**Background**

Plastering contractors can't find enough skilled hands for flats and offices, where long plain walls take most of the hours. They want an automatic wall plastering machine: wheeled to the wall by one operator, filled with mortar, and left to coat and smooth a strip from floor to ceiling. The maker is a specialist in site machines who sells through dealers. This is a middle-priced product, so cost matters, but less than reliability on site. We build 400 a year. Our shop machines, cuts, forms and welds metal. Regional suppliers offer castings, mouldings, profiles, rubber, gears, coatings and electronics.

**Goals**

- Coat a strip at least 1 m wide, leaving at most 500 mm at the floor and 100 mm at the ceiling for hand work.
- Suit ceilings of 3.4 m, give or take 50 mm, and be adaptable down to 2.8 m.
- Carry 90 kg of mortar, enough for a 10 mm coat over the full height.
- Go up and down a wall within 2 minutes, filling excluded.
- Leave the wall plumb within 3 mm over the storey.

**Constraints**

- Stowed, it passes a doorway 800 mm wide and 2.0 m high, is at most 1.45 m long, and weighs at most 165 kg empty.
- One person sets it up, with no hand force over 300 N. Anything worked by foot bears 800 N.
- Mortar presses back on the tool with up to 700 N at any height. Floors have hollows of 25 mm, and nothing may be drilled into the building.
- Supply is 230 V, single phase, through a blue 16 A IEC 60309 site lead; 1.1 kW at most.
- It works from 5 to 40 °C in wet, alkaline mortar and splashing water.
- A power cut must not let the load fall. A stop must be in reach at the machine's front and beside it.
- Operating labels stay in the operator's sight.

The designer's answer:

**What the wall and the doorway ask**

The machine must be 3.4 m tall at work and under 2.0 m in a doorway. At the top of the wall, 700 N at about 3.1 m tips it with 2.2 kN m. Its own weight, about 240 kg when full, resists with only 240 × 9.81 × 0.25 = 590 N m on a base half a metre deep. So it can't stand free; it has to brace itself against the ceiling.

**1. Two masts, 912 mm apart**

One central mast would be lighter. But if the mortar pushes only on one half of the trowel, 700 N at 300 mm twists it with 210 N m. Two masts take that as 230 N each way. They also leave the space between them free for the tray.

**2. Masts that fold**

- A one-piece mast fails the doorway. A telescopic one changes section halfway, so rollers and racks can't run straight through.
- Each mast is therefore a post and an upper half of the same 6063 profile, hinged on the outside at 1780 mm. The upper half hangs beside the post and swings up through 179°.
- Stowed, the machine is about 1290 long, 640 deep and 1810 high.
- The profile is a 48 × 140 box with a roller channel and a rack fin. Its second moment is about 4.3 × 10⁶ mm⁴. With 350 N in mid-span it bends 350 × 3275³ / (48 × 70 000 × 4.3 × 10⁶) = 0.9 mm, joints not counted.
- Cone pins lead the halves into line, and an index plunger 60 mm from the hinge locks them. Its 0.11 mm of play, in hole and body together, could become 2.7 mm at the top, along the wall.
- The upper half ends in a removable top. Tops in steps of 201 mm suit lower storeys.

**3. Jacks in the posts, castors on the floor**

- Screw props would be cheaper, but they would press unequally. One foot pump feeds a 25 mm jack in each post through a plain tee, so both pads press alike.
- Of the 250 mm stroke, 25 reaches the floor and 225 lifts the masts. That exceeds the 201 mm step between tops, so on a level floor no ceiling height is missed.
- Mortar that presses on one half of the trowel puts 350 + 230 = 580 N on one pad. At 45 bar a pad would hold just that, so the masts report clamped only from 60 bar. There each jack gives 491 mm² × 6.0 = 2.95 kN. Less 1.05 kN of weight with a full tray, and at a friction of 0.5, a pad holds 0.95 kN.
- An accumulator, pumped up to 80 bar, keeps the pressure up if a pad settles.
- At 80 bar and with an empty tray, each pad presses on the ceiling with 3.93 − 0.61 = 3.3 kN, or 0.9 N/mm². Both together push up with less than 2 m² of a 150 mm concrete slab weighs, at 3.6 kN/m². A hung ceiling can't bear that, so the pads must stand under the slab itself.
- The posts slide on steel tails standing on the base, guided by acetal strips.
- The pedal's ratio is 5.3 to 1. With a 25 mm plunger, 80 bar would ask about 750 N of foot. The pump's 20 mm plunger asks about 480 N, and 360 N at 60 bar, but takes about 60 strokes for the jacks' whole travel. Under 800 N the S355 lever sees 87 N m on 648 mm³, or 134 MPa.

**4. Plumbing the masts from the top**

A worm gear motor on each upper half turns a long rod, whose pinion shifts the ceiling pad 25 mm either way. It gives 10 N m / 11.25 mm = 890 N. The slider rests on PTFE, so even the 3.3 kN of pad force at 80 bar with an empty tray drags with only about 330 N. An inclinometer that reads 0.01° resolves 0.6 mm over the storey.

**5. Racks for the climb**

A rope or chain would have to be re-rigged at every fold. Racks simply meet, each ending 0.3 mm short of the middle of a tooth gap.

| | Needed | Available |
|---|---|---|
| Lift force | 155 kg = 1.5 kN, plus mortar drag | 2 kN rated, 4 kN limit |
| Cross shaft | 2 kN × 24 mm = 48 N m | |
| Gearbox output | 48 × 40 / 56 = 34 N m | 110 N m |
| Motor | 48 / 42 = 1.1 N m, plus losses | 5.1 N m |
| Brake at the racks | 1.5 kN | 8 × 42 / 0.024 = 14 kN |

- At 1400 rpm the head climbs at 84 mm/s.
- The motor lies parallel to the shaft, behind a 30:1 planetary gearbox and a 40:56 gear pair. A worm unit would stick out in front.
- The 28 mm shaft carries a keyed pinion at each end. It twists about 0.2° under 24 N m, which is 0.1 mm at the far rack.
- Two 6201 bearings a side run in the mast channels, 134 mm apart. Mortar pressure alone loads the upper ones with 700 × 136 / 134 / 2 = 355 N each.

**6. A tipping tray instead of a mortar pump**

A pump would add a hose to clean and a second machine. The stainless tray is filled tipped at 25° and tips on to 80° as the head climbs.

- The 2000 N actuator has a lever of 130 mm at 25°: 260 N m, against about 160 needed.
- Lying flat, the lever is only 83 mm: 166 N m against 158. A full tray should not be started from there.
- The movement uses 177 of the 180 mm stroke.

**7. A trowel that the ceiling sets upright**

- The 1200 mm trowel leans back going up and packs mortar against the wall. At the top, two feeler arms touch the ceiling, push it upright past dead centre and trip the limit switches. It then smooths the coat coming down. A motor could do this, but it would have to find the ceiling first.
- The trowel is 2 mm stainless 304, stiffened by a 30 × 40 tube.
- EPDM cheeks spread the mortar from the 670 mm tray toward the trowel's ends.

**8. Stops, power and cables**

- Stop buttons on the head and both posts open one contactor, which removes drive power and drops the brake.
- The head climbs only when both masts report locked and clamped.
- Coiled cables run from the head's front corners to the posts. A short coil crosses each hinge.
- Each plug on the control board must be keyed to its own socket, by its number of poles and its coding pins, which the model doesn't show yet. Even marked leads can be swapped, and a wrong one could release the brake.
- A PET flap shields the panel and inlet. Two strips on the right post carry labels, one bolted on above the stowed handle and one glued on below it.

**Making 400 a year**

- Mast profile: 6.4 m a machine, 2.5 km a year, which pays for a die. The small rod steady has a die too.
- Plates, arms and covers: laser cut, then bent, tapped or welded. They need no tools of their own.
- Base: sawn S235 tube, welded and powder coated.
- Lift racks and gears: C45 with hardened teeth. Each rack has one fixed dowel and one in a slot, so hole spacing isn't critical.
- Readout housings and lids: moulded ABS, with draft.
- Bought: castors, pump, jacks, accumulator, motors, gearbox, actuator, bearings, sensors and switchgear.

**Assembly and service**

1. Weld and coat the base; fit guide strips, castors, pump and pedal.
2. Equip the posts and lower them over the tails; add jack feet and outriggers.
3. Build the head on its side plates, with drive, electrics, tray and trowel.
4. Lower the head into the open channels; key on the pinions and guard them.
5. Hinge on the upper halves, then bolt on the cross rail and hang the handles.

To change a top, take out its two splice screws and the coupling screw.

**Check against the brief**

| Target | Verdict |
|---|---|
| Strip 1 m | Met: trowel 1200 mm, cheeks open to 1150 mm |
| Hand-work bands | Met if the down button is held for the last 175 mm: 220 to 445 mm at the floor, about 85 at the ceiling |
| Ceiling 3.4 m ± 50 mm | Met: 3275 to 3500 mm |
| Down to 2.8 m | Missed for now: the steps are worked out, but the model has only the longest tops; the three shorter pairs have still to be drawn |
| 90 kg, 10 mm coat | 1.2 × 2.97 × 0.010 = 36 l; tray estimated at 45 l, or 90 kg at 2 kg/l, to be tested |
| 2 minutes | Met: 33 + 33 s, plus 20 s to lower the tray |
| Plumb within 3 mm | To be tested: the inclinometer's 0.6 mm and 1.4 mm of mast bending under 580 N leave 1 mm for the joints, whose play has to be worked out |
| Doorway, length | Met: 640 × 1810, 1290 mm |
| 165 kg | To be tested: specified at 130, but its pieces add up to nearer 149 |
| Hand force 300 N | About 95 N m / 0.513 m = 185 N if pushed squarely, more at a slant; to be tested |
| Foot load 800 N | 134 MPa in the lever, which yields at 355; pump fork and tread weld to be tested |
| Mortar pressure 700 N | To be tested: at a friction of 0.5 a pad holds 0.95 kN from 60 bar, against 580 N if the mortar presses on one half only; a friction of 580 / 1900 = 0.31 would just do |
| Hollows 25 mm | Met: 30 mm |
| 1.1 kW | Met: at the 4 kN limit the racks take 0.34 kW; even with half lost in the drive that is 0.7 kW, plus about 0.25 kW for the 24 V supply. The inlet fits the 16 A site lead |
| Splashes, 5 to 40 °C | To be tested. Wet mortar attacks aluminium and zinc: the bare side plates need a coating, and the anodised masts and zinc-plated racks a soak test. The casing's heat at 40 °C has to be calculated |
| Power cut | Met: the brake holds 14 kN at the racks against 1.5 kN, the tray's screw locks itself, and a check valve holds the jacks |
| Labels in sight | Met: stowed, a handle crosses the right post from 1.14 to 1.20 m up, so the lowest label has a strip of its own at 0.9 to 1.0 m |
| Stops in reach | Met: the head's button climbs with it, so each post has one too, facing front, 0.9 to 1.1 m up |
| Middle price | Not costed: bought parts, dies and shop hours have still to be added up |

Weak spots still open:

- The tray's 1.5 mm pan may dent at its sides; it needs thicker sheet or more ribs.
- The base welds need a stress sum, then a test with the machine knocked on its side.
- The readout boards' motor drivers may run hot; their losses at 1.2 A will show whether they need a heat sink.

design.py (build123d, millimetres) builds the pieces and their assembly, and ends with product, the parts list, where each made piece names the folder of its shop programs. Its other words: bodies: what moves as one, the first standing still; joins: how the copies of a body hold; joints: a tree, each at 0 in the pose drawn; stops: copies that meet at the end of a range; loops: pins that close a linkage; couples: gears, screws, belts and cables; followers: pushed along until they touch; rolls: how it runs on the floor; springs: their two ends; cables: drawn only; order: each copy with the way it comes from, and how far; show: about six seconds of the product at work; along: threaded on before the wire is fixed; bends: pressed aside as the other moves; limbs: a latch, tab or flap that bends as part of its piece; carries: the load of its use; yearly: how many are made in a year; spec: the ratings, loads, sizes and flows of such a product; drives: what moves each axis; tools: tool points with their payload. Part 1 of 6:

FILE: design.py
"""Automatic wall plastering machine with two folding masts, drawn stowed.

x runs along the wall, y toward it from the posts' front faces, z up. Side views are (y, z), with the head down.
"""

from functools import cache
from math import acos, asin, atan2, cos, degrees, hypot, pi, radians, sin, tan

from build123d import *


LEFT, RIGHT = -1, 1
PITCH = {3: 0.5, 4: 0.7, 5: 0.8, 6: 1, 8: 1.25, 10: 1.5, 12: 1.5, 16: 2}  # M12 is fine
CLEAR = {3: 3.4, 4: 4.5, 5: 5.5, 6: 6.6, 8: 9, 10: 11}
PILOT = {2.9: 2.3, 4.2: 3.3}  # for tapping screws
CSK_D, CSK_K = 13.44, 3.72  # ISO 10642 M6 head
LEAD_IN, TUBE_WALL, DRAFT = 0.5, 1.5, 0.6
DOWEL, RIVET_NUT = 5, (9, 14)


def polar(centre, radius, angle):
    return centre[0] + radius * cos(radians(angle)), centre[1] + radius * sin(radians(angle))


# Castors
CASTOR_D = 100  # wheel diameter
CASTOR_W = 32  # tread width
CASTOR_H = 128  # total height, floor to plate top
CASTOR_PL = 100  # plate length
CASTOR_PW = 85  # plate width
CASTOR_PT = 3  # plate thickness
CASTOR_HX = 80  # bolt holes apart, along the plate's length
CASTOR_HY = 60  # bolt holes apart, along its width
CASTOR_HOLE = 9  # bolt hole
CASTOR_OFF = 38  # axle behind the swivel axis
CASTOR_HUB = 44  # hub length, between the fork's legs
CASTOR_AXLE = 10  # axle bolt
CASTOR_T = 2.5  # fork sheet thickness
CASTOR_RACE = 64  # diameter of the swivel bearing
CASTOR_RH = 10  # height of the swivel bearing
CASTOR_BOLTS, CASTOR_TURN = (CASTOR_HX, CASTOR_HY), 40

# Base
BASE_Z, BASE_TUBE, BASE_WALL = CASTOR_H, 40, 2
BASE_MID, BASE_TOP = BASE_Z + BASE_TUBE / 2, BASE_Z + BASE_TUBE
FRONT_Y, FRONT_L = -135, 872
REAR_Y = 275
SIDE_W = 20
PAD_L, PAD_W, PAD_WALL = 120, 100, 3
FRONT_CASTOR, REAR_CASTOR = (336, FRONT_Y - (BASE_TUBE + PAD_W) / 2), (460, REAR_Y)
SIDE_Y = (FRONT_Y + BASE_TUBE / 2, REAR_Y - PAD_W / 2)
PLATE, TAPPED_PLATE = 6, 8  # the thicker one carries M8 threads
LEG, LEG_L, LEG_LEAN, LEG_REACH, LEG_SWING = 20, 168, 28, 180, 165
LEG_PIVOT = (FRONT_Y, BASE_MID)
LEG_REST_D, LEG_GAP, LEG_THREAD = 12, LEG + 0.7, 36
LEG_REST = polar(polar(LEG_PIVOT, 28, 90 - LEG_LEAN), (LEG + LEG_REST_D) / 2, -LEG_LEAN)
LEG_SLOT, LEG_PULL, LEG_TAIL, LEG_NOTCH = LEG_REST_D + 0.5, 14, 36, 12
PUMP_X, PUMP_Y, PUMP_BOLTS = 186, -70, 46
PLUNGER_D, PLUNGER_Z, PLUNGER_STUD, PUMP_STROKE = 20, 180, 8, 13
PUMP_SPRING, PUMP_SPRING_FREE = (32, 2.5, 150, 190), 62  # outside, wire, from, to
SPRING_GUIDE_D, SPRING_GUIDE_H = 25, 4  # centres the spring on the pump and under the cap
PEDAL_PIVOT, PEDAL_T, PEDAL_W, PEDAL_L, PEDAL_NOSE_R, PEDAL_REST = (-42, 208), 12, 18, 170, 14, 9  # a lever of 5.3 to 1
PEDAL_PIN, PEDAL_FORK, TREAD = 8, 25, (70, 45, 5)
PUMP_SLEEVE_D = 14
TEE = (0, -180, 45)
ACCUMULATOR_D, ACCUMULATOR_L, ACCUMULATOR_Z, PUMP_W = 64, 100, 94, 68  # gives back 14 cm3 between 80 and 60 bar

# Masts: u runs outward from the inner face, h upward from the hinge when raised
MAST_X, MAST_W, MAST_BOX, MAST_D = 432, 48, 140, 180
MAST_WALL, MAST_INNER, MAST_WEB, FIN = 2.5, 3.5, 4, 5
CHANNEL_W, CHANNEL_D = 32.5, 13
TRACK_Y, TRACK_W, TRACK_D = 88, 24, 1
PORT_D, PORT_BOSS, PORT_SLIT = 5, 10, 2.5  # screw ports
PORTS_Y = (45.5, 132.5)
MAST_MID = MAST_W / 2
POST_Z, HINGE_Z = 70, 1780
HINGE_OUT, FOLD_ANGLE = 38, 179
HINGE_X = MAST_X + MAST_W + HINGE_OUT
BOLTS_Y, LEAF_BOLTS_H = (70, 108), (22, 62)
CHAMBER_Y = sum(BOLTS_Y) / 2
LEAF_Y, LEAF_L, LUG_T, LUG_R = (40, 165), 80, 8, 15
HINGE_PIN, HINGE_BORE, HINGE_SPAN, HINGE_PLAY, BARREL_D, BARREL_BORE = 12, 12.05, 90, 0.5, 24, 12.5
POST_LUG = (HINGE_SPAN - HINGE_PLAY - LUG_T) / 2  # middles of the lugs from the hinge's middle
FOLD_LUG = POST_LUG - LUG_T - HINGE_PLAY
BARREL_L = 2 * FOLD_LUG - LUG_T
LOCK, LOCK_D, LOCK_THREAD, LOCK_PIN, LOCK_TRAVEL, LOCK_HOLE = (28, -16), 16, 26, 8, 10, 8.05  # index plunger at (u, h), 60 from the hinge
LOCK_EAR_Y, LOCK_EAR_T, LOCK_EAR_H, TONGUE_R = 150, 12, (-34, -3), 13
MAST_SWITCH_D, MAST_SWITCH_L, MAST_SWITCH_GAP, LOCK_WINDOW = 8, 40, 0.6, (20, 7)  # the window keeps steel three ranges away from its face
MAST_PIN_D, MAST_PIN_IN, MAST_PIN_OUT = 7, 10, 8
REAR_PIN_HOLE = 7.2  # in a top: the front pin locates it, the rear one leads it, and the splice plate draws it square, so any top fits any folding half
KEYHOLE_END, KEYHOLE_D, KEYHOLE_W, KEYHOLE_L = 78, 12, 6, 30  # below the upper end of each folding half and of each top
MODULE, RACK_W, RACK_H, BACKLASH = 2, 16, 20, 0.2
TOOTH = pi * MODULE
RACK_LINE = MAST_D - MODULE
POST_TEETH, FOLD_TEETH, RACK_STEP, RACK_SCREW_Y, RACK_GAP = 127, 89, 160, 167.5, 0.1  # two racks on each post
# The tops are changed to suit the storey. They come in steps of 32 teeth, 201 mm, which the rise bridges: 48 teeth for ceilings
# from 2670, 80 from 2875, 112 from 3075, and 144 from 3275 to 3500. Only the pair that is fitted is drawn
TOP_TEETH = 144
SEAM_H, FOLD_L = FOLD_TEETH * TOOTH, round((FOLD_TEETH + TOP_TEETH) * TOOTH) + 6  # a folding half ends at the seam, and its top at FOLD_L
SPLICE, SPLICE_BOLTS = (90, 76, 12), (68, 48)
RACK_DOWEL_END, RACK_JOINT = 25, 0.6  # the joint is the room between the ends of two racks
DOWEL_SLOT_W, DOWEL_FLOAT = DOWEL + 0.1, 1  # each rack's second dowel floats so far each way along the fin
END_STOP, STOP_BLOCK_U, STOP_BLOCK_SCREWS, BUFFER_D, BUFFER_H = (12, 50, 32), CHANNEL_D / 2, 26, 12, 6  # at both ends of each roller channel
POST_SCREWS = [(68, 1156), (68, 1452)]  # (y, z) on the inner faces
FOLD_SCREW = (120, 350)  # (y, h) on each folding half's inner face
POST_STRIP, POST_STRIP_U, POST_STRIP_Z, POST_STRIP_BOLTS = (20, 3), 27, (1175, 1470), (1185, 1355)  # on the right post's front
LABEL_STRIP_Z = (890, 998)  # for the lowest label: the stowed handle crosses the post from 1142 to 1197
POST_PLATE, POST_PLATE_AT, POST_PLATE_BOLTS = (50, 100, 3), (42, 1053), [(33, 1021), (33, 1049)]

# Each post slides on a tail that stands on the base: its jack lifts the mast, and the base stays on the floor
JACK_U, JACK_D, JACK_RAM, JACK_BORE, JACK_STROKE, JACK_FLANGE, JACK_FOOT_Z = 28.5, 32, 20, 25, 250, 16, 25
RISE, JACK_DROP = JACK_STROKE - JACK_FOOT_Z, JACK_FOOT_Z + 30  # each foot finds a floor 30 lower than the castors' before its collar meets the shoe
JACK_CAP, JACK_PORT, PRESSURE_SWITCH, STROKE_SWITCH, JACK_LEAD_Z = 16, (10, 10), (24, 46), (8, 6, 28), 1655  # inside the post
SHOE_Z, MAST_PLATE_W, MAST_PLATE_GAP = POST_Z - JACK_FLANGE, 90, 1
TAIL_U, TAIL_TOP, TAIL_WINDOW, TAIL_WINDOWS_Z, TAIL_PINS_Z = 5.5, 460, 48, (220, 285, 350, 415), (120, 420)
GUIDE, GUIDE_U, GUIDE_Y, GUIDE_GROOVE, GUIDE_PIN_Y = (15, 12, 380), MAST_INNER + 0.25, 2 * MAST_WEB + CHANNEL_W + 0.2, (PLATE + 0.2, 8), 49

# Cross rail
RAIL, RAIL_WALL, RAIL_Y, RAIL_Z = 25, 1.5, -258, 1692
RAIL_X, RAIL_FOOT_X = MAST_X + 15, MAST_X + MAST_MID  # the arms leave the outer part of the posts to the hanging handles
RAIL_FOOT_T, RAIL_FOOT_W, RAIL_BOLTS = 4, MAST_W, 90
ARM_L = -RAIL_Y - RAIL / 2 - RAIL_FOOT_T
STRUT_ANGLE, STRUT_RISE = 35, 155
STRUT_L, STRUT_Z = STRUT_RISE / sin(radians(STRUT_ANGLE)), RAIL_Z - RAIL / 2 - STRUT_RISE
STRUT_BOLT_Z = STRUT_Z - 30
RAIL_BOLTS_Z = (STRUT_BOLT_Z, RAIL_Z - RAIL_BOLTS / 2, RAIL_Z + RAIL_BOLTS / 2)
RAIL_PIN_D, RAIL_PIN_H, RAIL_PIN_SPIGOT, RAIL_PIN_HOLE, RAIL_PIN_THREAD = 22, 28, 14, 14.5, 18
RAIL_SCREW_X = -337

# Handles that raise the upper halves
HANDLE, HANDLE_WALL, HANDLE_L, HANDLE_TAIL, HANDLE_SWING = 30, 2, 1545, 14, (-1, 91)
STRIP_T, STRIP_W, STRIP_L, STRIP_AT, HANDLE_SCREW_AT = 4, 25, 360, 530, 15
PIVOT_U, PIVOT_H, PIVOT_HOLE, PIVOT_PLATE, PIVOT_PLATE_AT = 35, 513, 19, (36, 62), (30, 521)
PIVOT_SCREWS = [(u, PIVOT_H + 28) for u in (22, 39)]
SWIVEL_D, SWIVEL_PIN_D, SWIVEL_PIN_H, SWIVEL_SPIGOT, SWIVEL_NECK, SWIVEL_THREAD = 25.5, 8, 25, 12, PLATE + 0.3, 14
SWIVEL_FLANGE, SWIVEL_STOP_R, SWIVEL_SLOT, HANDLE_LEAN = (40, 4), 17, 8, 1.2  # a pin keeps the hanging handle just outboard of the rail, and inboard of the digits
CLIP_Z, CLIP_W, CLIP_T, CLIP_LINE = 1355, 40, 0.8, [(0, 24), (0, 2), (24, 2), (21.5, -43), (17.5, -51), (28, -64)]  # from the post's outer face; the handle bends it 0.4 aside
CLIP_SCREWS = [(14, CLIP_Z + way * 12) for way in (-1, 1)]

# Alignment drive and ceiling end
ROD_U, ROD_Y, ROD_D, ROD_BORE = 72, 110, 10, 10.05
ALIGN_H, ALIGN_ANGLE, ALIGN_ANGLE_T, ALIGN_ANGLE_L, ALIGN_Y, ALIGN_SHAFT_HOLE = 362, 45, 4, 66, ROD_Y - 11, 14
ALIGN_HOLES = [(ROD_U + u, ALIGN_Y + y) for u in (-15, 15) for y in (-24, 24)]  # the gear motor's
ALIGN_SCREWS = [(ALIGN_Y + y, ALIGN_H + 30) for y in (-27, 27)]
COUPLING_D, COUPLING_L, COUPLING_H, COUPLING_PIN_H, CROSS_PIN = 18, 40, ALIGN_H + 5, ALIGN_H + 11, 3
GUARD_Y, GUARD_H, GUARD_L, GUARD_OUT, GUARD_T = (46, 66, 142), 415, 95, 48, 1.5
GUARD_SCREWS = [(GUARD_Y[0] + 8, GUARD_H + h) for h in (-30, 30)]
STEADY_H, STEADY_L, STEADY_D, STEADY_EARS = 750, 100, 18, 16
STEADY_SCREWS = [(ROD_Y + y, STEADY_H) for y in (-STEADY_EARS, STEADY_EARS)]
END_T, END_W, END_L, WEAR_T, SLIDER_T, CEILING_PAD_T = 6, 88, 148, 1.5, 8, 10
ALIGN_MODULE, ALIGN_TEETH, SLIDER_TEETH, ALIGN_TRAVEL = 1.25, 18, 30, 25
ALIGN_R, ALIGN_TOOTH = ALIGN_MODULE * ALIGN_TEETH / 2, pi * ALIGN_MODULE
SLIDER_Y, SLIDER_U, SLIDER_W, SLIDER_PINS = ROD_Y - 5 * ALIGN_TOOTH, 32, 52, 36
SLIDER_L, SLIDER_LINE = SLIDER_TEETH * ALIGN_TOOTH, ROD_U - ALIGN_R - SLIDER_U
CEILING_PAD, CEILING_PAD_R, CEILING_PAD_SLOT = (42, 122), 6, (SLIDER_PINS + 2 * ALIGN_TRAVEL, 15)
ALIGN_HUB_D, ALIGN_HUB_L = 16, 30
ALIGN_PINION_H = FOLD_L + END_T + WEAR_T
ROD_H = (COUPLING_H + COUPLING_L / 2, ALIGN_PINION_H - 5)
ROD_PINS_H, ROD_SCREW_HOLE = (COUPLING_H + 30, ALIGN_PINION_H - 22), 4.1

# Units on the posts' outer faces: the middle (y, z), and the ear screws from it
UNIT_Y = 21
RECEIVER, INCLINOMETER, READOUT, JUNCTION_BOX = (62, 1030, 50), (UNIT_Y, 1135, 42), (UNIT_Y, 1265, 50), (UNIT_Y, 1675, 44)
STATION, STATION_BOX = (538, 855, 61), (44, 110, 36)  # (x, z): stop, up and down face the operator, outboard of the right handle
STATION_Y, STATION_T, STATION_FOOT, STATION_SCREWS_APART = 40, 3, 30, 100
READOUT_W, READOUT_D, READOUT_H, READOUT_WALL, READOUT_STAND = 74, 34, 86, 2.5, 8
READOUT_BOARD, READOUT_HOLES, READOUT_BOARD_Y, BOARD_T = (66, 78), (56, 68), 8, 1.6
READOUT_PLUGS, READOUT_LEADS_Y = {"bus": (0, -26), "motor": (0, 27), "switch": (0, 16)}, 23
DIGITS = (38, 19, 8)
EAR_T = 3
CHASSIS_GROMMET, MOTOR_GROMMET, LEAD_GROMMET, READOUT_GROMMET = (10, 5, 2, 14, 2), (16, 9, 2, 20, 2), (8, 5, 1.5, 12, 1.8), (12, 8, 3, 16, 2)  # hole, bore, sheet, lip, its height
POST_GROMMET = (8, 4, MAST_WALL, 10, 2)

# Head
HEAD_X, SIDE_T, SHEET, BELLY_T = 395, 8, 1.5, 1
INNER_X = HEAD_X - SIDE_T
FACE_Y, HEAD_Z, CASING_BACK = -110, (140, 335), -10
BELLY_Z, BELLY_STEP_X, BELLY_FRONT, BELLY_REAR = {LEFT: 45, RIGHT: 65}, 150, ((-5, 141.5), (15, 60)), ((195, 60), (251, 185))
ROLLER_Y, ROLLERS_Z, STUD_D, STUD_SPIGOT = MAST_WEB + CHANNEL_W / 2, (184, 318), 20, 14
ROLLER_BEARING, SHAFT_BEARING = (12, 32, 10, 18.4), (25, 52, 15, 33.6)  # bore, outside, width, inner ring: 6201, 6205
STUD_THREAD, SHAFT_THREAD = 18, 16
ROLLER_X = MAST_X + 1.5
WEAR_PAD, WEAR_PAD_Z, WEAR_PAD_SCREWS = (20, 80, MAST_X + TRACK_D - HEAD_X - 0.6), 272, 50

# Lift drive
PINION_TEETH, WHEEL_TEETH, MOTOR_TEETH, GEARBOX_RATIO = 24, 56, 40, 30
PINION_R = MODULE * PINION_TEETH / 2
SHAFT = (RACK_LINE + PINION_R, HINGE_Z - 246 * TOOTH)
MOTOR_WAY = 225
MOTOR = polar(SHAFT, MODULE * (WHEEL_TEETH + MOTOR_TEETH) / 2, MOTOR_WAY)
SHAFT_BAR, SHAFT_D, SHAFT_END_D, SHAFT_SHOULDER, SHAFT_X = 28, 25, 20, 410.2, 430.5
PINION_X, PINION_HUB = (415, 431), 32
GEAR_X, GEAR_W, WHEEL_BORE, WHEEL_HUB, WHEEL_HUB_L = -377, 20, SHAFT_D + 0.03, 45, 16
WHEEL_HOLES, WHEEL_HOLE_D, WHEEL_HOLES_R = 6, 20, 36  # to lighten it
END_KEY, WHEEL_KEY = (6, 6, 16, 3.5), (8, 7, 25, 4)  # DIN 6885: width, height, length, depth in the shaft
END_KEY_X, WHEEL_KEY_X = 420.5, GEAR_X + 16
HOUSING_D, HOUSING_FLANGE, HOUSING_FLANGE_T, HOUSING_BOLTS, HOUSING_LIP = 60, 86, 8, 73, 44
MOTOR_PLATE_X, MOTOR_SPACERS_R, MOTOR_SPACERS_AT, SPACER_D, SPACER_SPIGOT, SPACER_BORE = -349, 58, (135, 225, 315), 16, 11, 8.2
GEARBOX_D, GEARBOX_L, GEARBOX_SPIGOT, GEARBOX_BOLTS = 88, 120, 60, 70
MOTOR_FLANGE, MOTOR_SPIGOT, MOTOR_BOLTS, MOTOR_D, MOTOR_L, MOTOR_SHAFT = 120, 80, 100, 156, 287, 19  # IEC 80 B14
GEARBOX_X = MOTOR_PLATE_X + SIDE_T
HOUSING_SEAT, GEARBOX_SEAT, GEARBOX_SEAT_DEEP, GEARBOX_HOLE = HOUSING_D + 0.1, GEARBOX_SPIGOT + 0.2, 3.5, 40
GEAR_GUARD_R, GEAR_GUARD_LEG, GEAR_GUARD_T = 68, 125, 1
PINION_GUARD_Y, PINION_GUARD_X, PINION_GUARD_HALF, PINION_GUARD_FOOT, PINION_GUARD_SCREWS = (184, 238), 440, 46, 18, (198, 113)
TIE, TIE_D = (288, 232), 20
BEAM, BEAM_TUBE, BEAM_WALL, BEAM_BOLTS = (82, 80), 25, 3, 44

# Tray
TRAY_PIVOT, TRAY_X, TRAY_T, TRAY_LIP = (292, 441), 335, 1.5, 24
TRAY_LOAD, TRAY_TIP = 25, 80  # it is filled with its crest raised; tipped right up, its ramp falls 45 degrees toward the wall
RAMP_ANGLE, TRAY_FLOOR = 35, 285
TRAY_LINE = [(-95, 347), (-50, 414), (28, TRAY_FLOOR), polar(TRAY_PIVOT, (TRAY_FLOOR - TRAY_PIVOT[1]) / sin(radians(RAMP_ANGLE)), RAMP_ANGLE), polar(TRAY_PIVOT, TRAY_LIP, RAMP_ANGLE)]
TRAY_WALL_T, TRAY_BOSS_D, TRAY_BOSS_X, TRAY_BOSS_THREAD = 3, 22, INNER_X - 1.5, 16
TRAY_WALL_TOP = (55, 465)  # from the crest the walls rise to this, so that they stand level with it when the tray is filled
TRAY_RIB, TRAY_RIB_WALL = 25, 3
RAM_X, RAM_L, RAM_STROKE, RAM_EYE, RAM_EYE_HOLE, RAM_HOLE, RAM_LUG_T = 118, 285, 180, 20, 6.4, 6.2, 4
RAM_ALONG, RAM_DEEP, RAM_LEAN = -139, 17, 11  # its head from the pivot, along and under the ramp; it leans past the cross shaft
RAM_HEAD = polar(polar(TRAY_PIVOT, RAM_ALONG, RAMP_ANGLE), TRAY_T + RAM_DEEP, RAMP_ANGLE - 90)
RAM_FOOT = polar(RAM_HEAD, RAM_L, 270 - RAM_LEAN)
RAM_LUGS_X = [RAM_X + side * (RAM_EYE + 0.6 + RAM_LUG_T) / 2 for side in (LEFT, RIGHT)]
VIBRATOR_PAD, VIBRATOR_BOLTS, VIBRATOR_FOOT, TRAY_VIBRATOR_ALONG = (80, 34, 8), 62, 5, -224
CHEEK_T, CHEEK_LINE, CHEEK_Z, CHEEK_R = 6, [(340, 60), (340, 195), (575, 340)], (348, 428, 580), 30
CHEEK_BACK, CHEEK_SPIGOT, CHEEK_SQUEEZE = (114, 114, 1.5), 10, 0.6
CHEEK_SCREWS = [(85, 362), (140, 362)]
WING_Z, WING_T, WING_X, WING_SCREWS_Y = TRAY_PIVOT[1] + 14, 2, 505, (255, 272)  # the floor inside each cheek's flare
WING_LINE = [(198, WING_Z), (TRAY_PIVOT[0] + 17, WING_Z), (322, 425)]
WING_STRIP_L, WING_STRIP_AT, WING_BOLTS = 100, 143, 64  # along the flare

# Trowel and its trip linkage; the trowel's sizes are from its pivot
TROWEL_PIVOT, TROWEL_L, TROWEL_T = (335, 245), 1200, 2
TROWEL_FACE, TROWEL_Z, TROWEL_END_D, TROWEL_TUBE, TROWEL_TUBE_Z, TROWEL_LEVER = 25, (-25, 175), 70, (30, 40), 120, 80
TROWEL_BACK = TROWEL_FACE - TROWEL_T
TROWEL_LEAN = 1.5  # locked, its top edge floats 0.6 into the coat that its lower edge has laid
TROWEL_VIBRATOR_Z = 55
APRON_LINE = [(14, TROWEL_Z[1]), (1, TROWEL_Z[1]), (-8, 191.5)]  # reaches under the tray's lip during the climb
TRIP, TRIP_D, TRIP_FLATS, TRIP_THREAD, TRIP_ANGLE = (245, 340), 16, 12, 14, 40
ARM_X, ARM_T, ARM_W, ARM_SLOPE, ARM_TOP = 398.5, 6, 24, 25, 435
ARM_KNEE = polar(TRIP, (ARM_TOP - ARM_W / 2 - TRIP[1]) / sin(radians(ARM_SLOPE)), 180 - ARM_SLOPE)
ARM_BEND, ARM_TIP = (-120, ARM_KNEE[1]), (-170, ARM_KNEE[1] + 30)  # pushed home, the rollers are still the head's highest hard points
TRIP_ROLLER_D, TRIP_ROLLER_BORE, TRIP_ROLLER_W = 50, 8.2, 15.6
GRIP_PIN, GRIP_PIN_L = (-80, ARM_KNEE[1]), 40  # the arms are lifted by these
LINK_PIN = polar(TROWEL_PIVOT, TROWEL_LEVER, 90 - TROWEL_LEAN)
CRANK, PAST_CENTRE = 54, 6
DETENT_R, DETENT_AT, DETENT_HOLE, DETENT_D, DETENT_L, DETENT_BALL, DETENT_STROKE, DETENT_GAP = 40, 275, 7, 16, 24, 10, 3.5, 0.5  # ball plunger
DETENT = polar(TRIP, DETENT_R, DETENT_AT)
CRANK_PIN = polar(TRIP, CRANK, degrees(atan2(LINK_PIN[1] - TRIP[1], LINK_PIN[0] - TRIP[0])) + PAST_CENTRE)
LINK_L, LINK_T, LINK_W = hypot(LINK_PIN[0] - CRANK_PIN[0], LINK_PIN[1] - CRANK_PIN[1]), 10, 20
BRACKET_X, BRACKET_T = HEAD_X + 1.5, 8
LINK_X = BRACKET_X + BRACKET_T + 1.5
STOP_OFF = ARM_W / 2 + 6.5  # M8 screw heads are the stops
ARM_STOPS = [polar(polar(TRIP, 70, 180 - ARM_SLOPE), STOP_OFF, 270 - ARM_SLOPE), polar(polar(TRIP, 50, 180 - ARM_SLOPE - TRIP_ANGLE), STOP_OFF, 90 - ARM_SLOPE - TRIP_ANGLE)]

# Ends of the climb
FEELER_TOP, PAD_TOP = ARM_TIP[1] + TRIP_ROLLER_D / 2, HINGE_Z + FOLD_L + END_T + WEAR_T + SLIDER_T + CEILING_PAD_T
SOLID_LIFT = PAD_TOP - FEELER_TOP  # never reached: here the ceiling would hold the trip arms on their stops
TRAY_LIFT, FEELER_LIFT = SOLID_LIFT - 360, SOLID_LIFT - 240  # the tipped tray is 30 below the ceiling; the lifted feelers meet it
TURN_LIFT, FLAG_LIFT, LIFT = SOLID_LIFT - 25, SOLID_LIFT - 19, SOLID_LIFT - 9  # the limit switches have stopped the head; their back-up acts; the rollers meet the buffers
BLOCK_OFF = ROLLER_BEARING[1] / 2 + BUFFER_H + END_STOP[1] / 2
STOP_BLOCKS_H = (ROLLERS_Z[0] - BLOCK_OFF - HINGE_Z, ROLLERS_Z[1] + LIFT + BLOCK_OFF - HINGE_Z)

# Front of the head: (x, z)
NOTCH_W, NOTCH_Y, NOTCH_Z = 60, -26, 232
PANEL, PANEL_AT = (320, 110), (-55, 237)
INLET, INLET_SCREWS, INLET_HOLE, COUPLER_Y = (-165, 237), 60, 50, -184
PANEL_HOLE = 22.4
BUTTONS, GREEN_LAMP, ISOLATOR = [(-85, 268), (-85, 208), (-30, 208)], (-15, 270), (60, 225)
VIOLET_LAMP, KEY_SWITCH, STOP_BUTTON, SOCKETS = (293, 287), (-306, 280), (-315, 200), [(-362, 195), (362, 195)]
GUARDS_X, GUARD_GRIP = (-230, 120), 64
NAME_PLATE, NAME_PLATE_AT = (57, 100, 1), (278, 215)
WINDOW, WINDOW_AT, WINDOW_HOLE, WINDOW_SCREWS, WINDOW_HINGE, WINDOW_SWING = (72, 64, 4), (175, 285), (51, 43), (60, 52), (25, 7), 100  # over the RCBO
WINDOW_LID_H = 15
SWITCH_X, SWITCH_Z, SWITCH_SCREWS, SWITCH_PLATE = 374, 284, 40, (62, 76, 2)
SWITCH_SLOT_X, SWITCH_SLOT, SWITCH_SLOT_SCREWS = 344, (46, 5), 28
SWITCH_SHAFT, SWITCH_LEVER, SWITCH_LEAN, SWITCH_SWING, SWITCH_ROLLER_D = (44, 12.5), 50, 50, 50, 14  # it opens after 20 degrees, and has 70 in all
FINGER_Y, FINGER_Z = -81, SWITCH_Z + SWITCH_SHAFT[0] + SWITCH_LEVER * cos(radians(SWITCH_LEAN + SWITCH_SWING)) + SWITCH_ROLLER_D / 2  # under each trip arm
TRIM, TRIM_SCREW_Y = (24, 10), -98
FLAP_X, FLAP_T, FLAP_LINE = (-268, 135), 1, [(FACE_Y, 324), (FACE_Y, 302), (-208, 290), (-235, 105)]
FLAP_ROOT, FLAP_LIFT = (FACE_Y - 4, FLAP_LINE[1][1]), 70  # it is bent up by hand to reach the panel
FLAP_SCREWS = [(x, 315) for x in (FLAP_X[0] + 15, sum(FLAP_X) / 2, FLAP_X[1] - 15)]
CASING_SCREWS_Z, CASING_SCREW_Y = (160, 228), -50
FRONT_SCREWS, BLIND_GROMMET_AT, BLIND_GROMMET = [(-260, 155), (230, 155)], (330, 170), (16, 0, SHEET, 20, 2)

# Inside the casing: (x, z)
CHASSIS_Y, CHASSIS_T, CHASSIS_FLANGE, CHASSIS_SCREWS = -14, 2, 26, [(-28, 165), (-28, 310)]
INVERTER, INVERTER_AT = (108, 96, 88), (280, 208)
SUPPLY, SUPPLY_HOLES, SUPPLY_AT = (215, 115, 30), (150, 50), (-260, 240)
RCBO, CONTACTOR, CONTACTOR_AT, DIN_RAIL_L, DIN_RAIL_SCREWS = (36, 84, 74), (45, 58, 62), (112, 195), 70, 58  # the RCBO lies on its side behind the window
NOSE, BREAKER_SPACER = 45, (12, 4.5, 25)  # DIN 43880; two spacers bring the RCBO's nose up into the window
RESISTOR, RESISTOR_AT, RESISTOR_EAR = (30, 80, 20), (-10, 170), 46  # behind the chassis, in the open air
CONTROL_BOARD, CONTROL_HOLES, CONTROL_AT, STANDOFF = (170, 110), (160, 100), (-25, 235), 12
GROMMETS = {"brake": (-130, 300), "actuator": (92, 250), "tray position": (92, 232), "tray vibrator": (84, 272), "trowel vibrator": (72, 256), "floor": (-355, 312), "top": (355, 312), "resistor": (352, 175)}
MOTOR_GROMMET_AT, EARTH, LUG_SHEET = (363, 245), (-132, 158), 0.8
CASING_EARTH = (-220, -75)  # (x, y) on the casing's floor
SEAL, SEAL_GAP = (10, 3), 2  # foam between the casing's top and the chassis
TUNNEL_SEAL, TUNNEL_GAP = (8, 2), 1.4  # foam between the pedal's tunnel and the chassis
SENSOR_AT, SENSOR_D, SENSOR_L, SENSOR_X = (56, 272), 12, 60, 425.5  # (y, z): one in each side plate sees the steel flags on its mast
FLAG, FLAG_SCREWS = (24, 50, 2), 30
FLAGS_H = {LEFT: (257 - HINGE_Z, 422 - HINGE_Z), RIGHT: [SENSOR_AT[1] + lift + FLAG[1] / 2 - HINGE_Z for lift in (TRAY_LIFT, FLAG_LIFT)]}  # bottom; end of the automatic descent; tray must be down; top
SPARE_FLAGS_H = (330, 530)  # with the two shortest tops, the tray's flag is on the folding half
PLUG_ROWS = {
    44: ("key", "left switch", "green lamp", "up", "brake", "violet lamp", "contactor", "tray vibrator", "trowel vibrator"),
    -44: ("supply", "rail", "left mast", "down", "actuator", "start", "inverter", "right switch", "right mast"),
}
PLUG_FIELD = {"floor": (-68, 16), "top": (68, 12), "tray position": (68, -8), "post": (66, -22), "relay": (46, 6), "stop": (46, -8)}
PLUGS = {**PLUG_FIELD, **{name: (16 * (k - 4), z) for z, names in PLUG_ROWS.items() for k, name in enumerate(names)}}  # on the control board


# Placing

def at(point, z=(0, 0, 1), x=None):
    """A place whose z points the given way."""
    z = Vector(z).normalized()
    return Location(Plane(point, x or ((0, 1, 0) if abs(z.X) > 0.9 else (1, 0, 0)), z))


def twin(place, own="y"):
    """The place on the machine's other side, for a piece that is symmetric, or mirrored, along its own axis `own`."""
    plane = Plane(place)
    origin, x, z = (Vector(-v.X, v.Y, v.Z) for v in (plane.origin, plane.x_dir, plane.z_dir))
    return Location(Plane(origin, -x if own == "x" else x, -z if own == "z" else z))


def both(*places, own="y"):
    """Places on the right, with their twins on the left first."""
    return [twin(place, own) for place in places] + list(places)


def outward(x, point, way=1, turn=0):
    """At x and a point of the side view, with z along the machine's x; its own x is turned from +y toward +z."""
    return at((x, *point), (way, 0, 0), (0, cos(radians(turn)), sin(radians(turn))))


def front(point, y=FACE_Y):
    """At a point (x, z) of the front view, with z toward the operator."""
    return at((point[0], y, point[1]), (0, -1, 0))


def about(centre, dx, dz):
    return [(centre[0] + i * dx / 2, centre[1] + k * dz / 2) for i in ((-1, 1) if dx else (0,)) for k in ((-1, 1) if dz else (0,))]


# Features that many pieces share

UP = (Align.CENTER, Align.CENTER, Align.MIN)
DOWN = (Align.CENTER, Align.CENTER, Align.MAX)


def drill(d, depth, *places):
    """Holes that run in from each place, against its z."""
    with Locations(*places):
        Cylinder(d / 2, depth, align=DOWN, mode=Mode.SUBTRACT)


def drill_blind(d, depth, *places):
    """Holes that end in the drill's point."""
    drill(d, depth, *places)
    with Locations(*(place * Pos(0, 0, -depth) for place in places)):
        Cone(0, d / 2, 0.3 * d, align=DOWN, mode=Mode.SUBTRACT)


def tap_blind(d, depth, *places):
    """Blind threads, drilled three pitches deeper."""
    drill(d, depth, *places)
    drill_blind(d - PITCH[d], depth + 3 * PITCH[d], *places)


def circles(d, *points):
    """Holes in the current sketch."""
    with Locations(*points):
        Circle(d / 2, mode=Mode.SUBTRACT)


def block(x, y, z, mode=Mode.ADD):
    """A box between pairs of coordinates."""
    with Locations((min(x), min(y), min(z))):
        Box(abs(x[1] - x[0]), abs(y[1] - y[0]), abs(z[1] - z[0]), align=Align.MIN, mode=mode)


def rod(d, z0, z1, place=Location(), mode=Mode.ADD):
    """A cylinder between two heights on the z of a place."""
    with Locations(place * Pos(0, 0, min(z0, z1))):
        Cylinder(d / 2, abs(z1 - z0), align=UP, mode=mode)


def path(points, closed):
    """Lines through points (x, y) or (x, y, corner radius), with tangent arcs at the corners."""
    corners = []
    for k, point in enumerate(points):
        here = Vector(*point[:2])
        if len(point) == 2 or not point[2]:
            corners.append((here, None, here))
            continue
        back, on = ((Vector(*points[i % len(points)][:2]) - here).normalized() for i in (k - 1, k + 1))
        half = acos(back.dot(on)) / 2
        reach = point[2] / tan(half)
        corners.append((here + back * reach, here + (back + on).normalized() * (point[2] / sin(half) - point[2]), here + on * reach))
    edges = []
    for k, (start, middle, end) in enumerate(corners):
        if middle:
            edges.append(Edge.make_three_point_arc(start, middle, end))
        if (closed or k + 1 < len(corners)) and (corners[(k + 1) % len(corners)][0] - end).length > 1e-6:
            edges.append(Edge.make_line(end, corners[(k + 1) % len(corners)][0]))
    return edges


def upright(edges):
    face = Face(Wire(edges))
    return face if face.normal_at().Z > 0 else -face


def outline(*points):
    """Adds a face with rounded corners to the current sketch."""
    add(upright(path(points, True)))


def wrap(*rounds):
    """Adds the face that a band round circles (x, y, radius), given anticlockwise, encloses."""
    ways = []
    for (x0, y0, r0), (x1, y1, r1) in zip(rounds, rounds[1:] + rounds[:1]):
        ways.append(degrees(atan2(y1 - y0, x1 - x0) - acos((r0 - r1) / hypot(x1 - x0, y1 - y0))))
    edges = []
    for k, here in enumerate(rounds):
        sweep, there = (ways[k] - ways[k - 1]) % 360, rounds[(k + 1) % len(rounds)]
        if here[2]:
            edges.append(Edge.make_three_point_arc(*(polar(here, here[2], ways[k - 1] + sweep * part) for part in (0, 0.5, 1))))
        edges.append(Edge.make_line(polar(here, here[2], ways[k]), polar(there, there[2], ways[k])))
    add(upright(edges))


def bent(line, thickness, radius):
    """Adds the section of a bent sheet whose one face follows the line; the sheet lies to its left, or right if thickness is negative."""
    points = [Vector(*point) for point in line]
    normals = [Vector(0, 0, 1).cross(b - a).normalized() for a, b in zip(points, points[1:])]
    near, far = [], []
    for k, point in enumerate(points):
        a, b = normals[max(k - 1, 0)], normals[min(k, len(normals) - 1)]
        other, turn = point + (a + b) * (thickness / (1 + a.dot(b))), a.cross(b).Z * thickness
        radii = (0, 0) if abs(turn) < 1e-9 else (radius + abs(thickness), radius) if turn > 0 else (radius, radius + abs(thickness))
        near.append((point.X, point.Y, radii[0]))
        far.append((other.X, other.Y, radii[1]))
    outline(*near, *far[::-1])


def box_section(w, h, wall):
    """Adds a rectangular tube's section."""
    RectangleRounded(w, h, 1.5 * wall)
    RectangleRounded(w - 2 * wall, h - 2 * wall, 0.5 * wall, mode=Mode.SUBTRACT)


def spin(*profile):
    """Adds a body turned about z from points (diameter, z)."""
    revolve(Plane.XZ * upright(path([(p[0] / 2, *p[1:]) for p in profile], True)), Axis.Z)


def teeth(module, count):
    """Adds a 20 degree involute gear with a tooth on +x."""
    r = module * count / 2
    base, tip, root = r * cos(radians(20)), r + module, r - 1.25 * module
    involute = lambda radius: tan(acos(base / radius)) - acos(base / radius)
    half = lambda radius: degrees((pi * module - BACKLASH * module / 2) / (4 * r) + involute(r) - involute(max(radius, base)))
    form = max(base, root + 0.35 * module)
    foot = min(half(form) + degrees(0.3 * module / root), 0.47 * 360 / count)
    edges, step = [], 360 / count
    for k in range(count):
        spot = lambda radius, angle: polar((0, 0), radius, k * step + angle)
        for side in (-1, 1):
            edges.append(Edge.make_three_point_arc(*(spot(v, side * half(v)) for v in (form, (form + tip) / 2, tip))))
            edges.append(Edge.make_three_point_arc(spot(form, side * half(form)), spot(0.3 * form + 0.7 * root, side * (0.7 * half(form) + 0.3 * foot)), spot(root, side * foot)))
        edges.append(Edge.make_three_point_arc(*(spot(tip, side * half(tip)) for side in (-1, 0, 1))))
        edges.append(Edge.make_three_point_arc(spot(root, foot), spot(root, step / 2), spot(root, step - foot)))
    add(upright(edges))

def rack_teeth(module, count, back, gap=RACK_GAP):
    """Adds a rack along y with its teeth toward +x and its pitch line on x = 0; both ends lie in the middle of a gap."""
    step, slope = pi * module, tan(radians(20))
    half, end = step / 4 - BACKLASH * module / 8, (count * step - gap) / 2
    points = [(-back, -end), (-1.25 * module, -end)]
    for k in range(count):
        y = (k + 0.5 - count / 2) * step
        points += [(x, y + side * (half - x * slope)) for x, side in ((-1.25 * module, -1), (module, -1), (module, 1), (-1.25 * module, 1))]
    outline(*points, (-1.25 * module, end), (-back, end))


def keyway_top(d, key):
    return d / 2 + key[1] - key[3] + 0.3


def handed(side):
    """Turns the current part, drawn for the right, into the left one."""
    if side == LEFT:
        mirror(about=Plane.YZ, mode=Mode.REPLACE)


# Base

def box_tube(w, h, wall, length):
    with BuildPart() as tube:
        with BuildSketch():
            box_section(w, h, wall)
        extrude(amount=length / 2, both=True)
    return tube.part


def sleeve(d, bore, length):
    with BuildPart() as piece:
        rod(d, 0, length)
        rod(bore, 0, length, mode=Mode.SUBTRACT)
    return piece.part


def holed_plate(size, d, holes, corner=3):
    with BuildPart() as plate:
        with BuildSketch():
            RectangleRounded(size[0], size[1], corner)
            if holes:
                circles(d, *holes)
        extrude(amount=size[2])
    return plate.part


def make_front_tube():
    with BuildPart() as tube:
        add(box_tube(BASE_TUBE, BASE_TUBE, BASE_WALL, FRONT_L))
        drill(PUMP_SLEEVE_D, BASE_TUBE, *(at((0, BASE_TUBE / 2, z), (0, 1, 0)) for z, _ in about((PUMP_X, 0), PUMP_BOLTS, 0)))
    return tube.part


def make_pump_sleeve():
    """Welded into the front tube, so that the pump's bolts don't crush it."""
    return sleeve(PUMP_SLEEVE_D, CLEAR[8], BASE_TUBE)


def make_rear_tube():
    return box_tube(BASE_TUBE, BASE_TUBE, BASE_WALL, 2 * REAR_CASTOR[0] - PAD_L)


def make_side_tube():
    return box_tube(SIDE_W, BASE_TUBE, BASE_WALL, SIDE_Y[1] - SIDE_Y[0])


def make_castor_pad():
    with BuildPart() as pad:
        add(box_tube(PAD_W, BASE_TUBE, PAD_WALL, PAD_L))
        drill(CLEAR[8], PAD_WALL, *(at((x, -BASE_TUBE / 2, z), (0, -1, 0)) for z, x in about((0, 0), *CASTOR_BOLTS)))
    return pad.part


MAST_PLATE_Z = (SHOE_Z - TAPPED_PLATE, BASE_TOP)


def make_mast_plate():
    return holed_plate((MAST_PLATE_W, MAST_PLATE_Z[1] - MAST_PLATE_Z[0], PLATE), 0, [])


def make_post_shoe():
    """The jack's flange rests on it; its origin is on the post's inner face, in the middle of the chamber."""
    wide, narrow, step = MAST_PLATE_W / 2, MAST_PLATE_W / 2 - 10, TAIL_U + PLATE + 2.5
    with BuildPart() as shoe:
        with BuildSketch():
            outline((-MAST_PLATE_GAP, -wide), (step, -wide, 2), (step, -narrow, 2), (MAST_W, -narrow, 8), (MAST_W, narrow, 8), (step, narrow, 2), (step, wide, 2), (-MAST_PLATE_GAP, wide))
            circles(JACK_RAM + 1, (JACK_U, 0))
        extrude(amount=-TAPPED_PLATE)
    return shoe.part


TAIL_W, GUIDE_Z = 2 * (CHAMBER_Y - GUIDE_Y - GUIDE[1] + GUIDE_GROOVE[1]), sum(TAIL_PINS_Z) / 2
GUIDE_PINS = [(y, z) for y in (GUIDE_PIN_Y, 2 * CHAMBER_Y - GUIDE_PIN_Y) for z in TAIL_PINS_Z]


def make_post_tail():
    """Stands on the shoe inside the post, and still reaches 165 into it at the top of the rise."""
    with BuildPart() as tail:
        with BuildSketch():
            outline((-TAIL_W / 2, SHOE_Z), (TAIL_W / 2, SHOE_Z), (TAIL_W / 2, TAIL_TOP, 3), (-TAIL_W / 2, TAIL_TOP, 3))
            circles(TAIL_WINDOW, *((0, z) for z in TAIL_WINDOWS_Z))
            circles(CROSS_PIN, *((y - CHAMBER_Y, z) for y, z in GUIDE_PINS))
        extrude(amount=PLATE)
    return tail.part


def make_guide_strip():
    """Pinned over an edge of the tail, it slides in the post between the inner wall and a screw port."""
    (width, depth, length), groove = GUIDE, TAIL_U + PLATE / 2
    with BuildPart() as strip:
        block((GUIDE_U, GUIDE_U + width), (0, depth), (-length / 2, length / 2))
        block((groove - GUIDE_GROOVE[0] / 2, groove + GUIDE_GROOVE[0] / 2), (depth - GUIDE_GROOVE[1], depth), (-length / 2, length / 2), Mode.SUBTRACT)
        drill(CROSS_PIN, width, *(outward(GUIDE_U + width, (GUIDE_PIN_Y - GUIDE_Y, z - GUIDE_Z)) for z in TAIL_PINS_Z))
    return strip.part


def outrigger_plate(hole, thickness):
    with BuildPart() as plate:
        with BuildSketch():
            rest, edge = (LEG_REST[0] - LEG_PIVOT[0], LEG_REST[1] - LEG_PIVOT[1]), BASE_TUBE / 2 - 2
            wrap((-14, -56, 6), (edge, -edge, 5), (*rest, 11), (-edge, edge, 5), (-edge, -edge, 5))
            circles(hole, (0, 0), rest)
        extrude(amount=thickness / 2, both=True)
    return plate.part


def make_outrigger_plate():
    """Welded over the front tube's end; tapped M8."""
    return outrigger_plate(8, TAPPED_PLATE)


def make_outrigger_clamp():
    return outrigger_plate(CLEAR[8], PLATE)


def make_outrigger_rest():
    """One is the leg's pivot, the other its stop."""
    return sleeve(LEG_REST_D, 8.2, LEG_GAP)


LEG_STOP = polar((0, 0), hypot(LEG_REST[0] - LEG_PIVOT[0], LEG_REST[1] - LEG_PIVOT[1]), degrees(atan2(LEG_REST[1] - LEG_PIVOT[1], LEG_REST[0] - LEG_PIVOT[0])) + LEG_LEAN - LEG_SWING)
LEG_NOTCH_Y = LEG_STOP[0] + LEG_REST_D / 2


def make_outrigger_leg():
    """Pulled out along its slot, it swings down; pushed home, its notched tail bears on the stop."""
    with BuildPart() as leg:
        block((-LEG / 2, LEG / 2), (-LEG / 2, LEG / 2), (-LEG_TAIL, LEG_L))
        block((-LEG / 2, LEG / 2), (-LEG / 2, LEG_NOTCH_Y), (-LEG_TAIL, LEG_NOTCH - LEG_TAIL), Mode.SUBTRACT)
        with BuildSketch(Plane.YZ):
            with Locations((0, -LEG_PULL / 2)):
                SlotOverall(LEG_PULL + LEG_REST_D, LEG_SLOT, rotation=90)
        extrude(amount=LEG / 2, both=True, mode=Mode.SUBTRACT)
        tap_blind(10, LEG_THREAD, at((0, 0, LEG_L)))
    return leg.part


PEDAL_ARM = PEDAL_PIVOT[0] - PUMP_Y
TUBE_CORNER_R = 1.5 * BASE_WALL
TUBE_CORNER = (PEDAL_PIVOT[0] - FRONT_Y + BASE_TUBE / 2 - TUBE_CORNER_R, PEDAL_PIVOT[1] - BASE_TOP + TUBE_CORNER_R)  # the front tube's, from the pivot
PEDAL_SWING = PEDAL_REST + degrees(atan2(TUBE_CORNER[1], TUBE_CORNER[0]) - asin((PEDAL_W / 2 + TUBE_CORNER_R) / hypot(*TUBE_CORNER)))
CAP_H = PEDAL_PIVOT[1] + PEDAL_ARM * sin(radians(PEDAL_REST)) - PEDAL_NOSE_R - PLUNGER_Z


def make_pedal():
    """Along x from its pivot; the round nose presses the plunger, and the square heel stops in the pump's fork."""
    half = PEDAL_W / 2
    with BuildPart() as pedal:
        with BuildSketch():
            outline((-half, -half), (PEDAL_L, -half, half), (PEDAL_L, half), (-half, half, half))
            with Locations((PEDAL_ARM, 0)):
                Circle(PEDAL_NOSE_R)
            circles(PEDAL_PIN + 0.1, (0, 0))
        extrude(amount=PEDAL_T / 2, both=True)
    return pedal.part


def make_pedal_tread():
    return holed_plate(TREAD, 8, [(x, y) for x in (-25, 25) for y in (-12, 0, 12)], 6)


def make_plunger_cap():
    """Screwed on the plunger; the spring presses under its collar."""
    collar, guide = PUMP_SPRING[3] - PLUNGER_Z, SPRING_GUIDE_D
    with BuildPart() as cap:
        spin((0, 0), (guide, 0), (guide, collar), (PUMP_SPRING[0], collar), (PUMP_SPRING[0], collar + 3), (20, CAP_H), (0, CAP_H))
        tap_blind(8, PLUNGER_STUD + 2, at((0, 0, 0), (0, 0, -1)))
    return cap.part


# Masts

@cache
def mast_section():
    """The extrusion: roller channel at the front, wear track, two screw ports and the fin for the rack."""
    web = MAST_WEB + CHANNEL_W
    with BuildSketch() as section:
        outline((0, 0, 1), (MAST_W, 0, 1.5), (MAST_W, MAST_BOX, 1.5), (FIN, MAST_BOX, 1), (FIN, MAST_D - 5, 1), (0, MAST_D - 5, 0.5),
                (0, TRACK_Y + TRACK_W / 2 + TRACK_D), (TRACK_D, TRACK_Y + TRACK_W / 2), (TRACK_D, TRACK_Y - TRACK_W / 2), (0, TRACK_Y - TRACK_W / 2 - TRACK_D),
                (0, web, 0.5), (CHANNEL_D, web, 0.5), (CHANNEL_D, MAST_WEB, 0.5), (0, MAST_WEB, 0.5))
        for u, y0, y1 in ((CHANNEL_D + MAST_WALL, MAST_WEB, web), (MAST_INNER, web + MAST_WEB, MAST_BOX - MAST_WALL)):
            with Locations((u, y0)):
                RectangleRounded(MAST_W - MAST_WALL - u, y1 - y0, 0.5, align=Align.MIN, mode=Mode.SUBTRACT)
        for y, way in zip(PORTS_Y, (1, -1)):
            with Locations((MAST_MID, y)):
                Circle(PORT_BOSS / 2)
            with Locations((MAST_MID, y - way * PORT_BOSS / 4)):
                Rectangle(PORT_BOSS, PORT_BOSS / 2)
            with Locations((MAST_MID, y + way * PORT_BOSS / 4)):
                Rectangle(PORT_SLIT, PORT_BOSS / 2 + 0.5, mode=Mode.SUBTRACT)
            circles(PORT_D, (MAST_MID, y))
    return section.sketch


def rack_screws(count):
    """From the rack's middle."""
    screws = round(count * TOOTH / RACK_STEP)
    return [(k - (screws - 1) / 2) * RACK_STEP for k in range(screws)]


def rack_dowels(count):
    return [way * round(count * TOOTH / 2 - RACK_DOWEL_END) for way in (-1, 1)]


POST_RACKS_H, FOLD_RACK_H, TOP_RACK_H = [-k * POST_TEETH * TOOTH for k in (1.5, 0.5)], SEAM_H / 2, SEAM_H + TOP_TEETH * TOOTH / 2
POST_RACK_SCREWS = [(RACK_SCREW_Y, middle + h) for middle in POST_RACKS_H for h in rack_screws(POST_TEETH)]
POST_RACK_DOWELS = [(RACK_SCREW_Y, middle + h) for middle in POST_RACKS_H for h in rack_dowels(POST_TEETH)]
FOLD_RACK_SCREWS, FOLD_RACK_DOWELS = ([(RACK_SCREW_Y, FOLD_RACK_H + h) for h in row(FOLD_TEETH)] for row in (rack_screws, rack_dowels))
TOP_RACK_SCREWS, TOP_RACK_DOWELS = ([(RACK_SCREW_Y, TOP_RACK_H + h) for h in row(TOP_TEETH)] for row in (rack_screws, rack_dowels))
# Both dowels are pressed into their rack, with retaining compound. The one nearer the hinge fixes it in a reamed hole of the fin; the other keeps it in line in a slot.
POST_DOWEL_HOLES, POST_DOWEL_SLOTS = POST_RACK_DOWELS[1::2], POST_RACK_DOWELS[::2]
(FOLD_DOWEL_HOLE, FOLD_DOWEL_SLOT), (TOP_DOWEL_HOLE, TOP_DOWEL_SLOT) = FOLD_RACK_DOWELS, TOP_RACK_DOWELS
SPLICE_SCREWS = [about((CHAMBER_Y, SEAM_H + way * SPLICE_BOLTS[1] / 2), SPLICE_BOLTS[0], 0) for way in (-1, 1)]
UNIT_SCREWS = [(y, z + way * ear - HINGE_Z) for y, z, ear in (RECEIVER, INCLINOMETER, READOUT, JUNCTION_BOX) for way in (-1, 1)]
STATION_SCREWS, BRACKET_SCREWS = about(STATION[:2], 0, 2 * STATION[2]), about((STATION_Y + STATION_FOOT - 10, STATION[1]), 0, STATION_SCREWS_APART)
STRIP_BOLTS = [*((POST_STRIP_U, z) for z in POST_STRIP_BOLTS), *POST_PLATE_BOLTS]
STOP_BLOCK_AT = [about((STOP_BLOCK_U, h), 0, STOP_BLOCK_SCREWS) for h in STOP_BLOCKS_H]
FLAG_SCREWS_AT = {side: [point for h in FLAGS_H[side] for point in about((SENSOR_AT[0], h), 0, FLAG_SCREWS)] for side in FLAGS_H}
SPARE_FLAG_SCREWS = [point for h in SPARE_FLAGS_H for point in about((SENSOR_AT[0], h), 0, FLAG_SCREWS)]
BOLTS_W, LEAF_BOLTS_L, LEAF_H = BOLTS_Y[1] - BOLTS_Y[0], LEAF_BOLTS_H[1] - LEAF_BOLTS_H[0], sum(LEAF_BOLTS_H) / 2
PORT_THREAD = 18


def dowel_slots(*points):
    """Through a mast's fin, along the rack."""
    with BuildSketch(Plane.YZ) as slots:
        with Locations(*points):
            SlotCenterToCenter(2 * DOWEL_FLOAT, DOWEL_SLOT_W, rotation=90)
    extrude(slots.sketch, amount=FIN, dir=(1, 0, 0), mode=Mode.SUBTRACT)


def make_post(side):
    """Its origin is the inner front corner at the hinge."""
    low = lambda points: [(across, z - HINGE_Z) for across, z in points]
    with BuildPart() as post:
        extrude(mast_section(), amount=POST_Z - HINGE_Z)
        drill(CLEAR[6], FIN, *(outward(0, point, -1) for point in POST_RACK_SCREWS))
        drill(DOWEL, FIN, *(outward(0, point, -1) for point in POST_DOWEL_HOLES))
        dowel_slots(*POST_DOWEL_SLOTS)
        drill(4, MAST_INNER, *(outward(0, point, -1) for point in low(POST_SCREWS) + (FLAG_SCREWS_AT[LEFT] if side == LEFT else [])))
        drill(CLEAR[8], MAST_WALL, *(outward(MAST_W, (y, -h)) for y in BOLTS_Y for h in LEAF_BOLTS_H))
        drill(CLEAR[5], MAST_WALL, outward(MAST_W, (CHAMBER_Y, -LEAF_H)))
        drill(POST_GROMMET[0], MAST_WALL, outward(MAST_W, (CHAMBER_Y, JACK_LEAD_Z - HINGE_Z)))
        drill(RIVET_NUT[0], MAST_WEB, *(front(point, 0) for point in low([(MAST_MID, z) for z in RAIL_BOLTS_Z] + (STRIP_BOLTS if side == RIGHT else []))))
        drill(CLEAR[6], MAST_WEB, *(front(point, 0) for point in STOP_BLOCK_AT[0]))
        drill(PILOT[4.2], MAST_WALL, *(outward(MAST_W, point) for point in UNIT_SCREWS + low(CLIP_SCREWS + BRACKET_SCREWS)))
        drill(6, PORT_THREAD, *(at((MAST_MID, y, POST_Z - HINGE_Z), (0, 0, -1)) for y in PORTS_Y))
        drill_blind(MAST_PIN_D, MAST_PIN_IN + 2, *(at((MAST_MID, y, 0)) for y in PORTS_Y))
        handed(side)
    return post.part


def keyhole(h):
    """Through a mast's front wall, for hooking on a pole."""
    with BuildSketch(Plane.XZ) as hole:
        with Locations((MAST_MID, h)):
            Circle(KEYHOLE_D / 2)
        with Locations((MAST_MID, h + KEYHOLE_L / 2)):
            SlotCenterToCenter(KEYHOLE_L, KEYHOLE_W, rotation=90)
    extrude(hole.sketch, amount=MAST_WEB, dir=(0, 1, 0), mode=Mode.SUBTRACT)
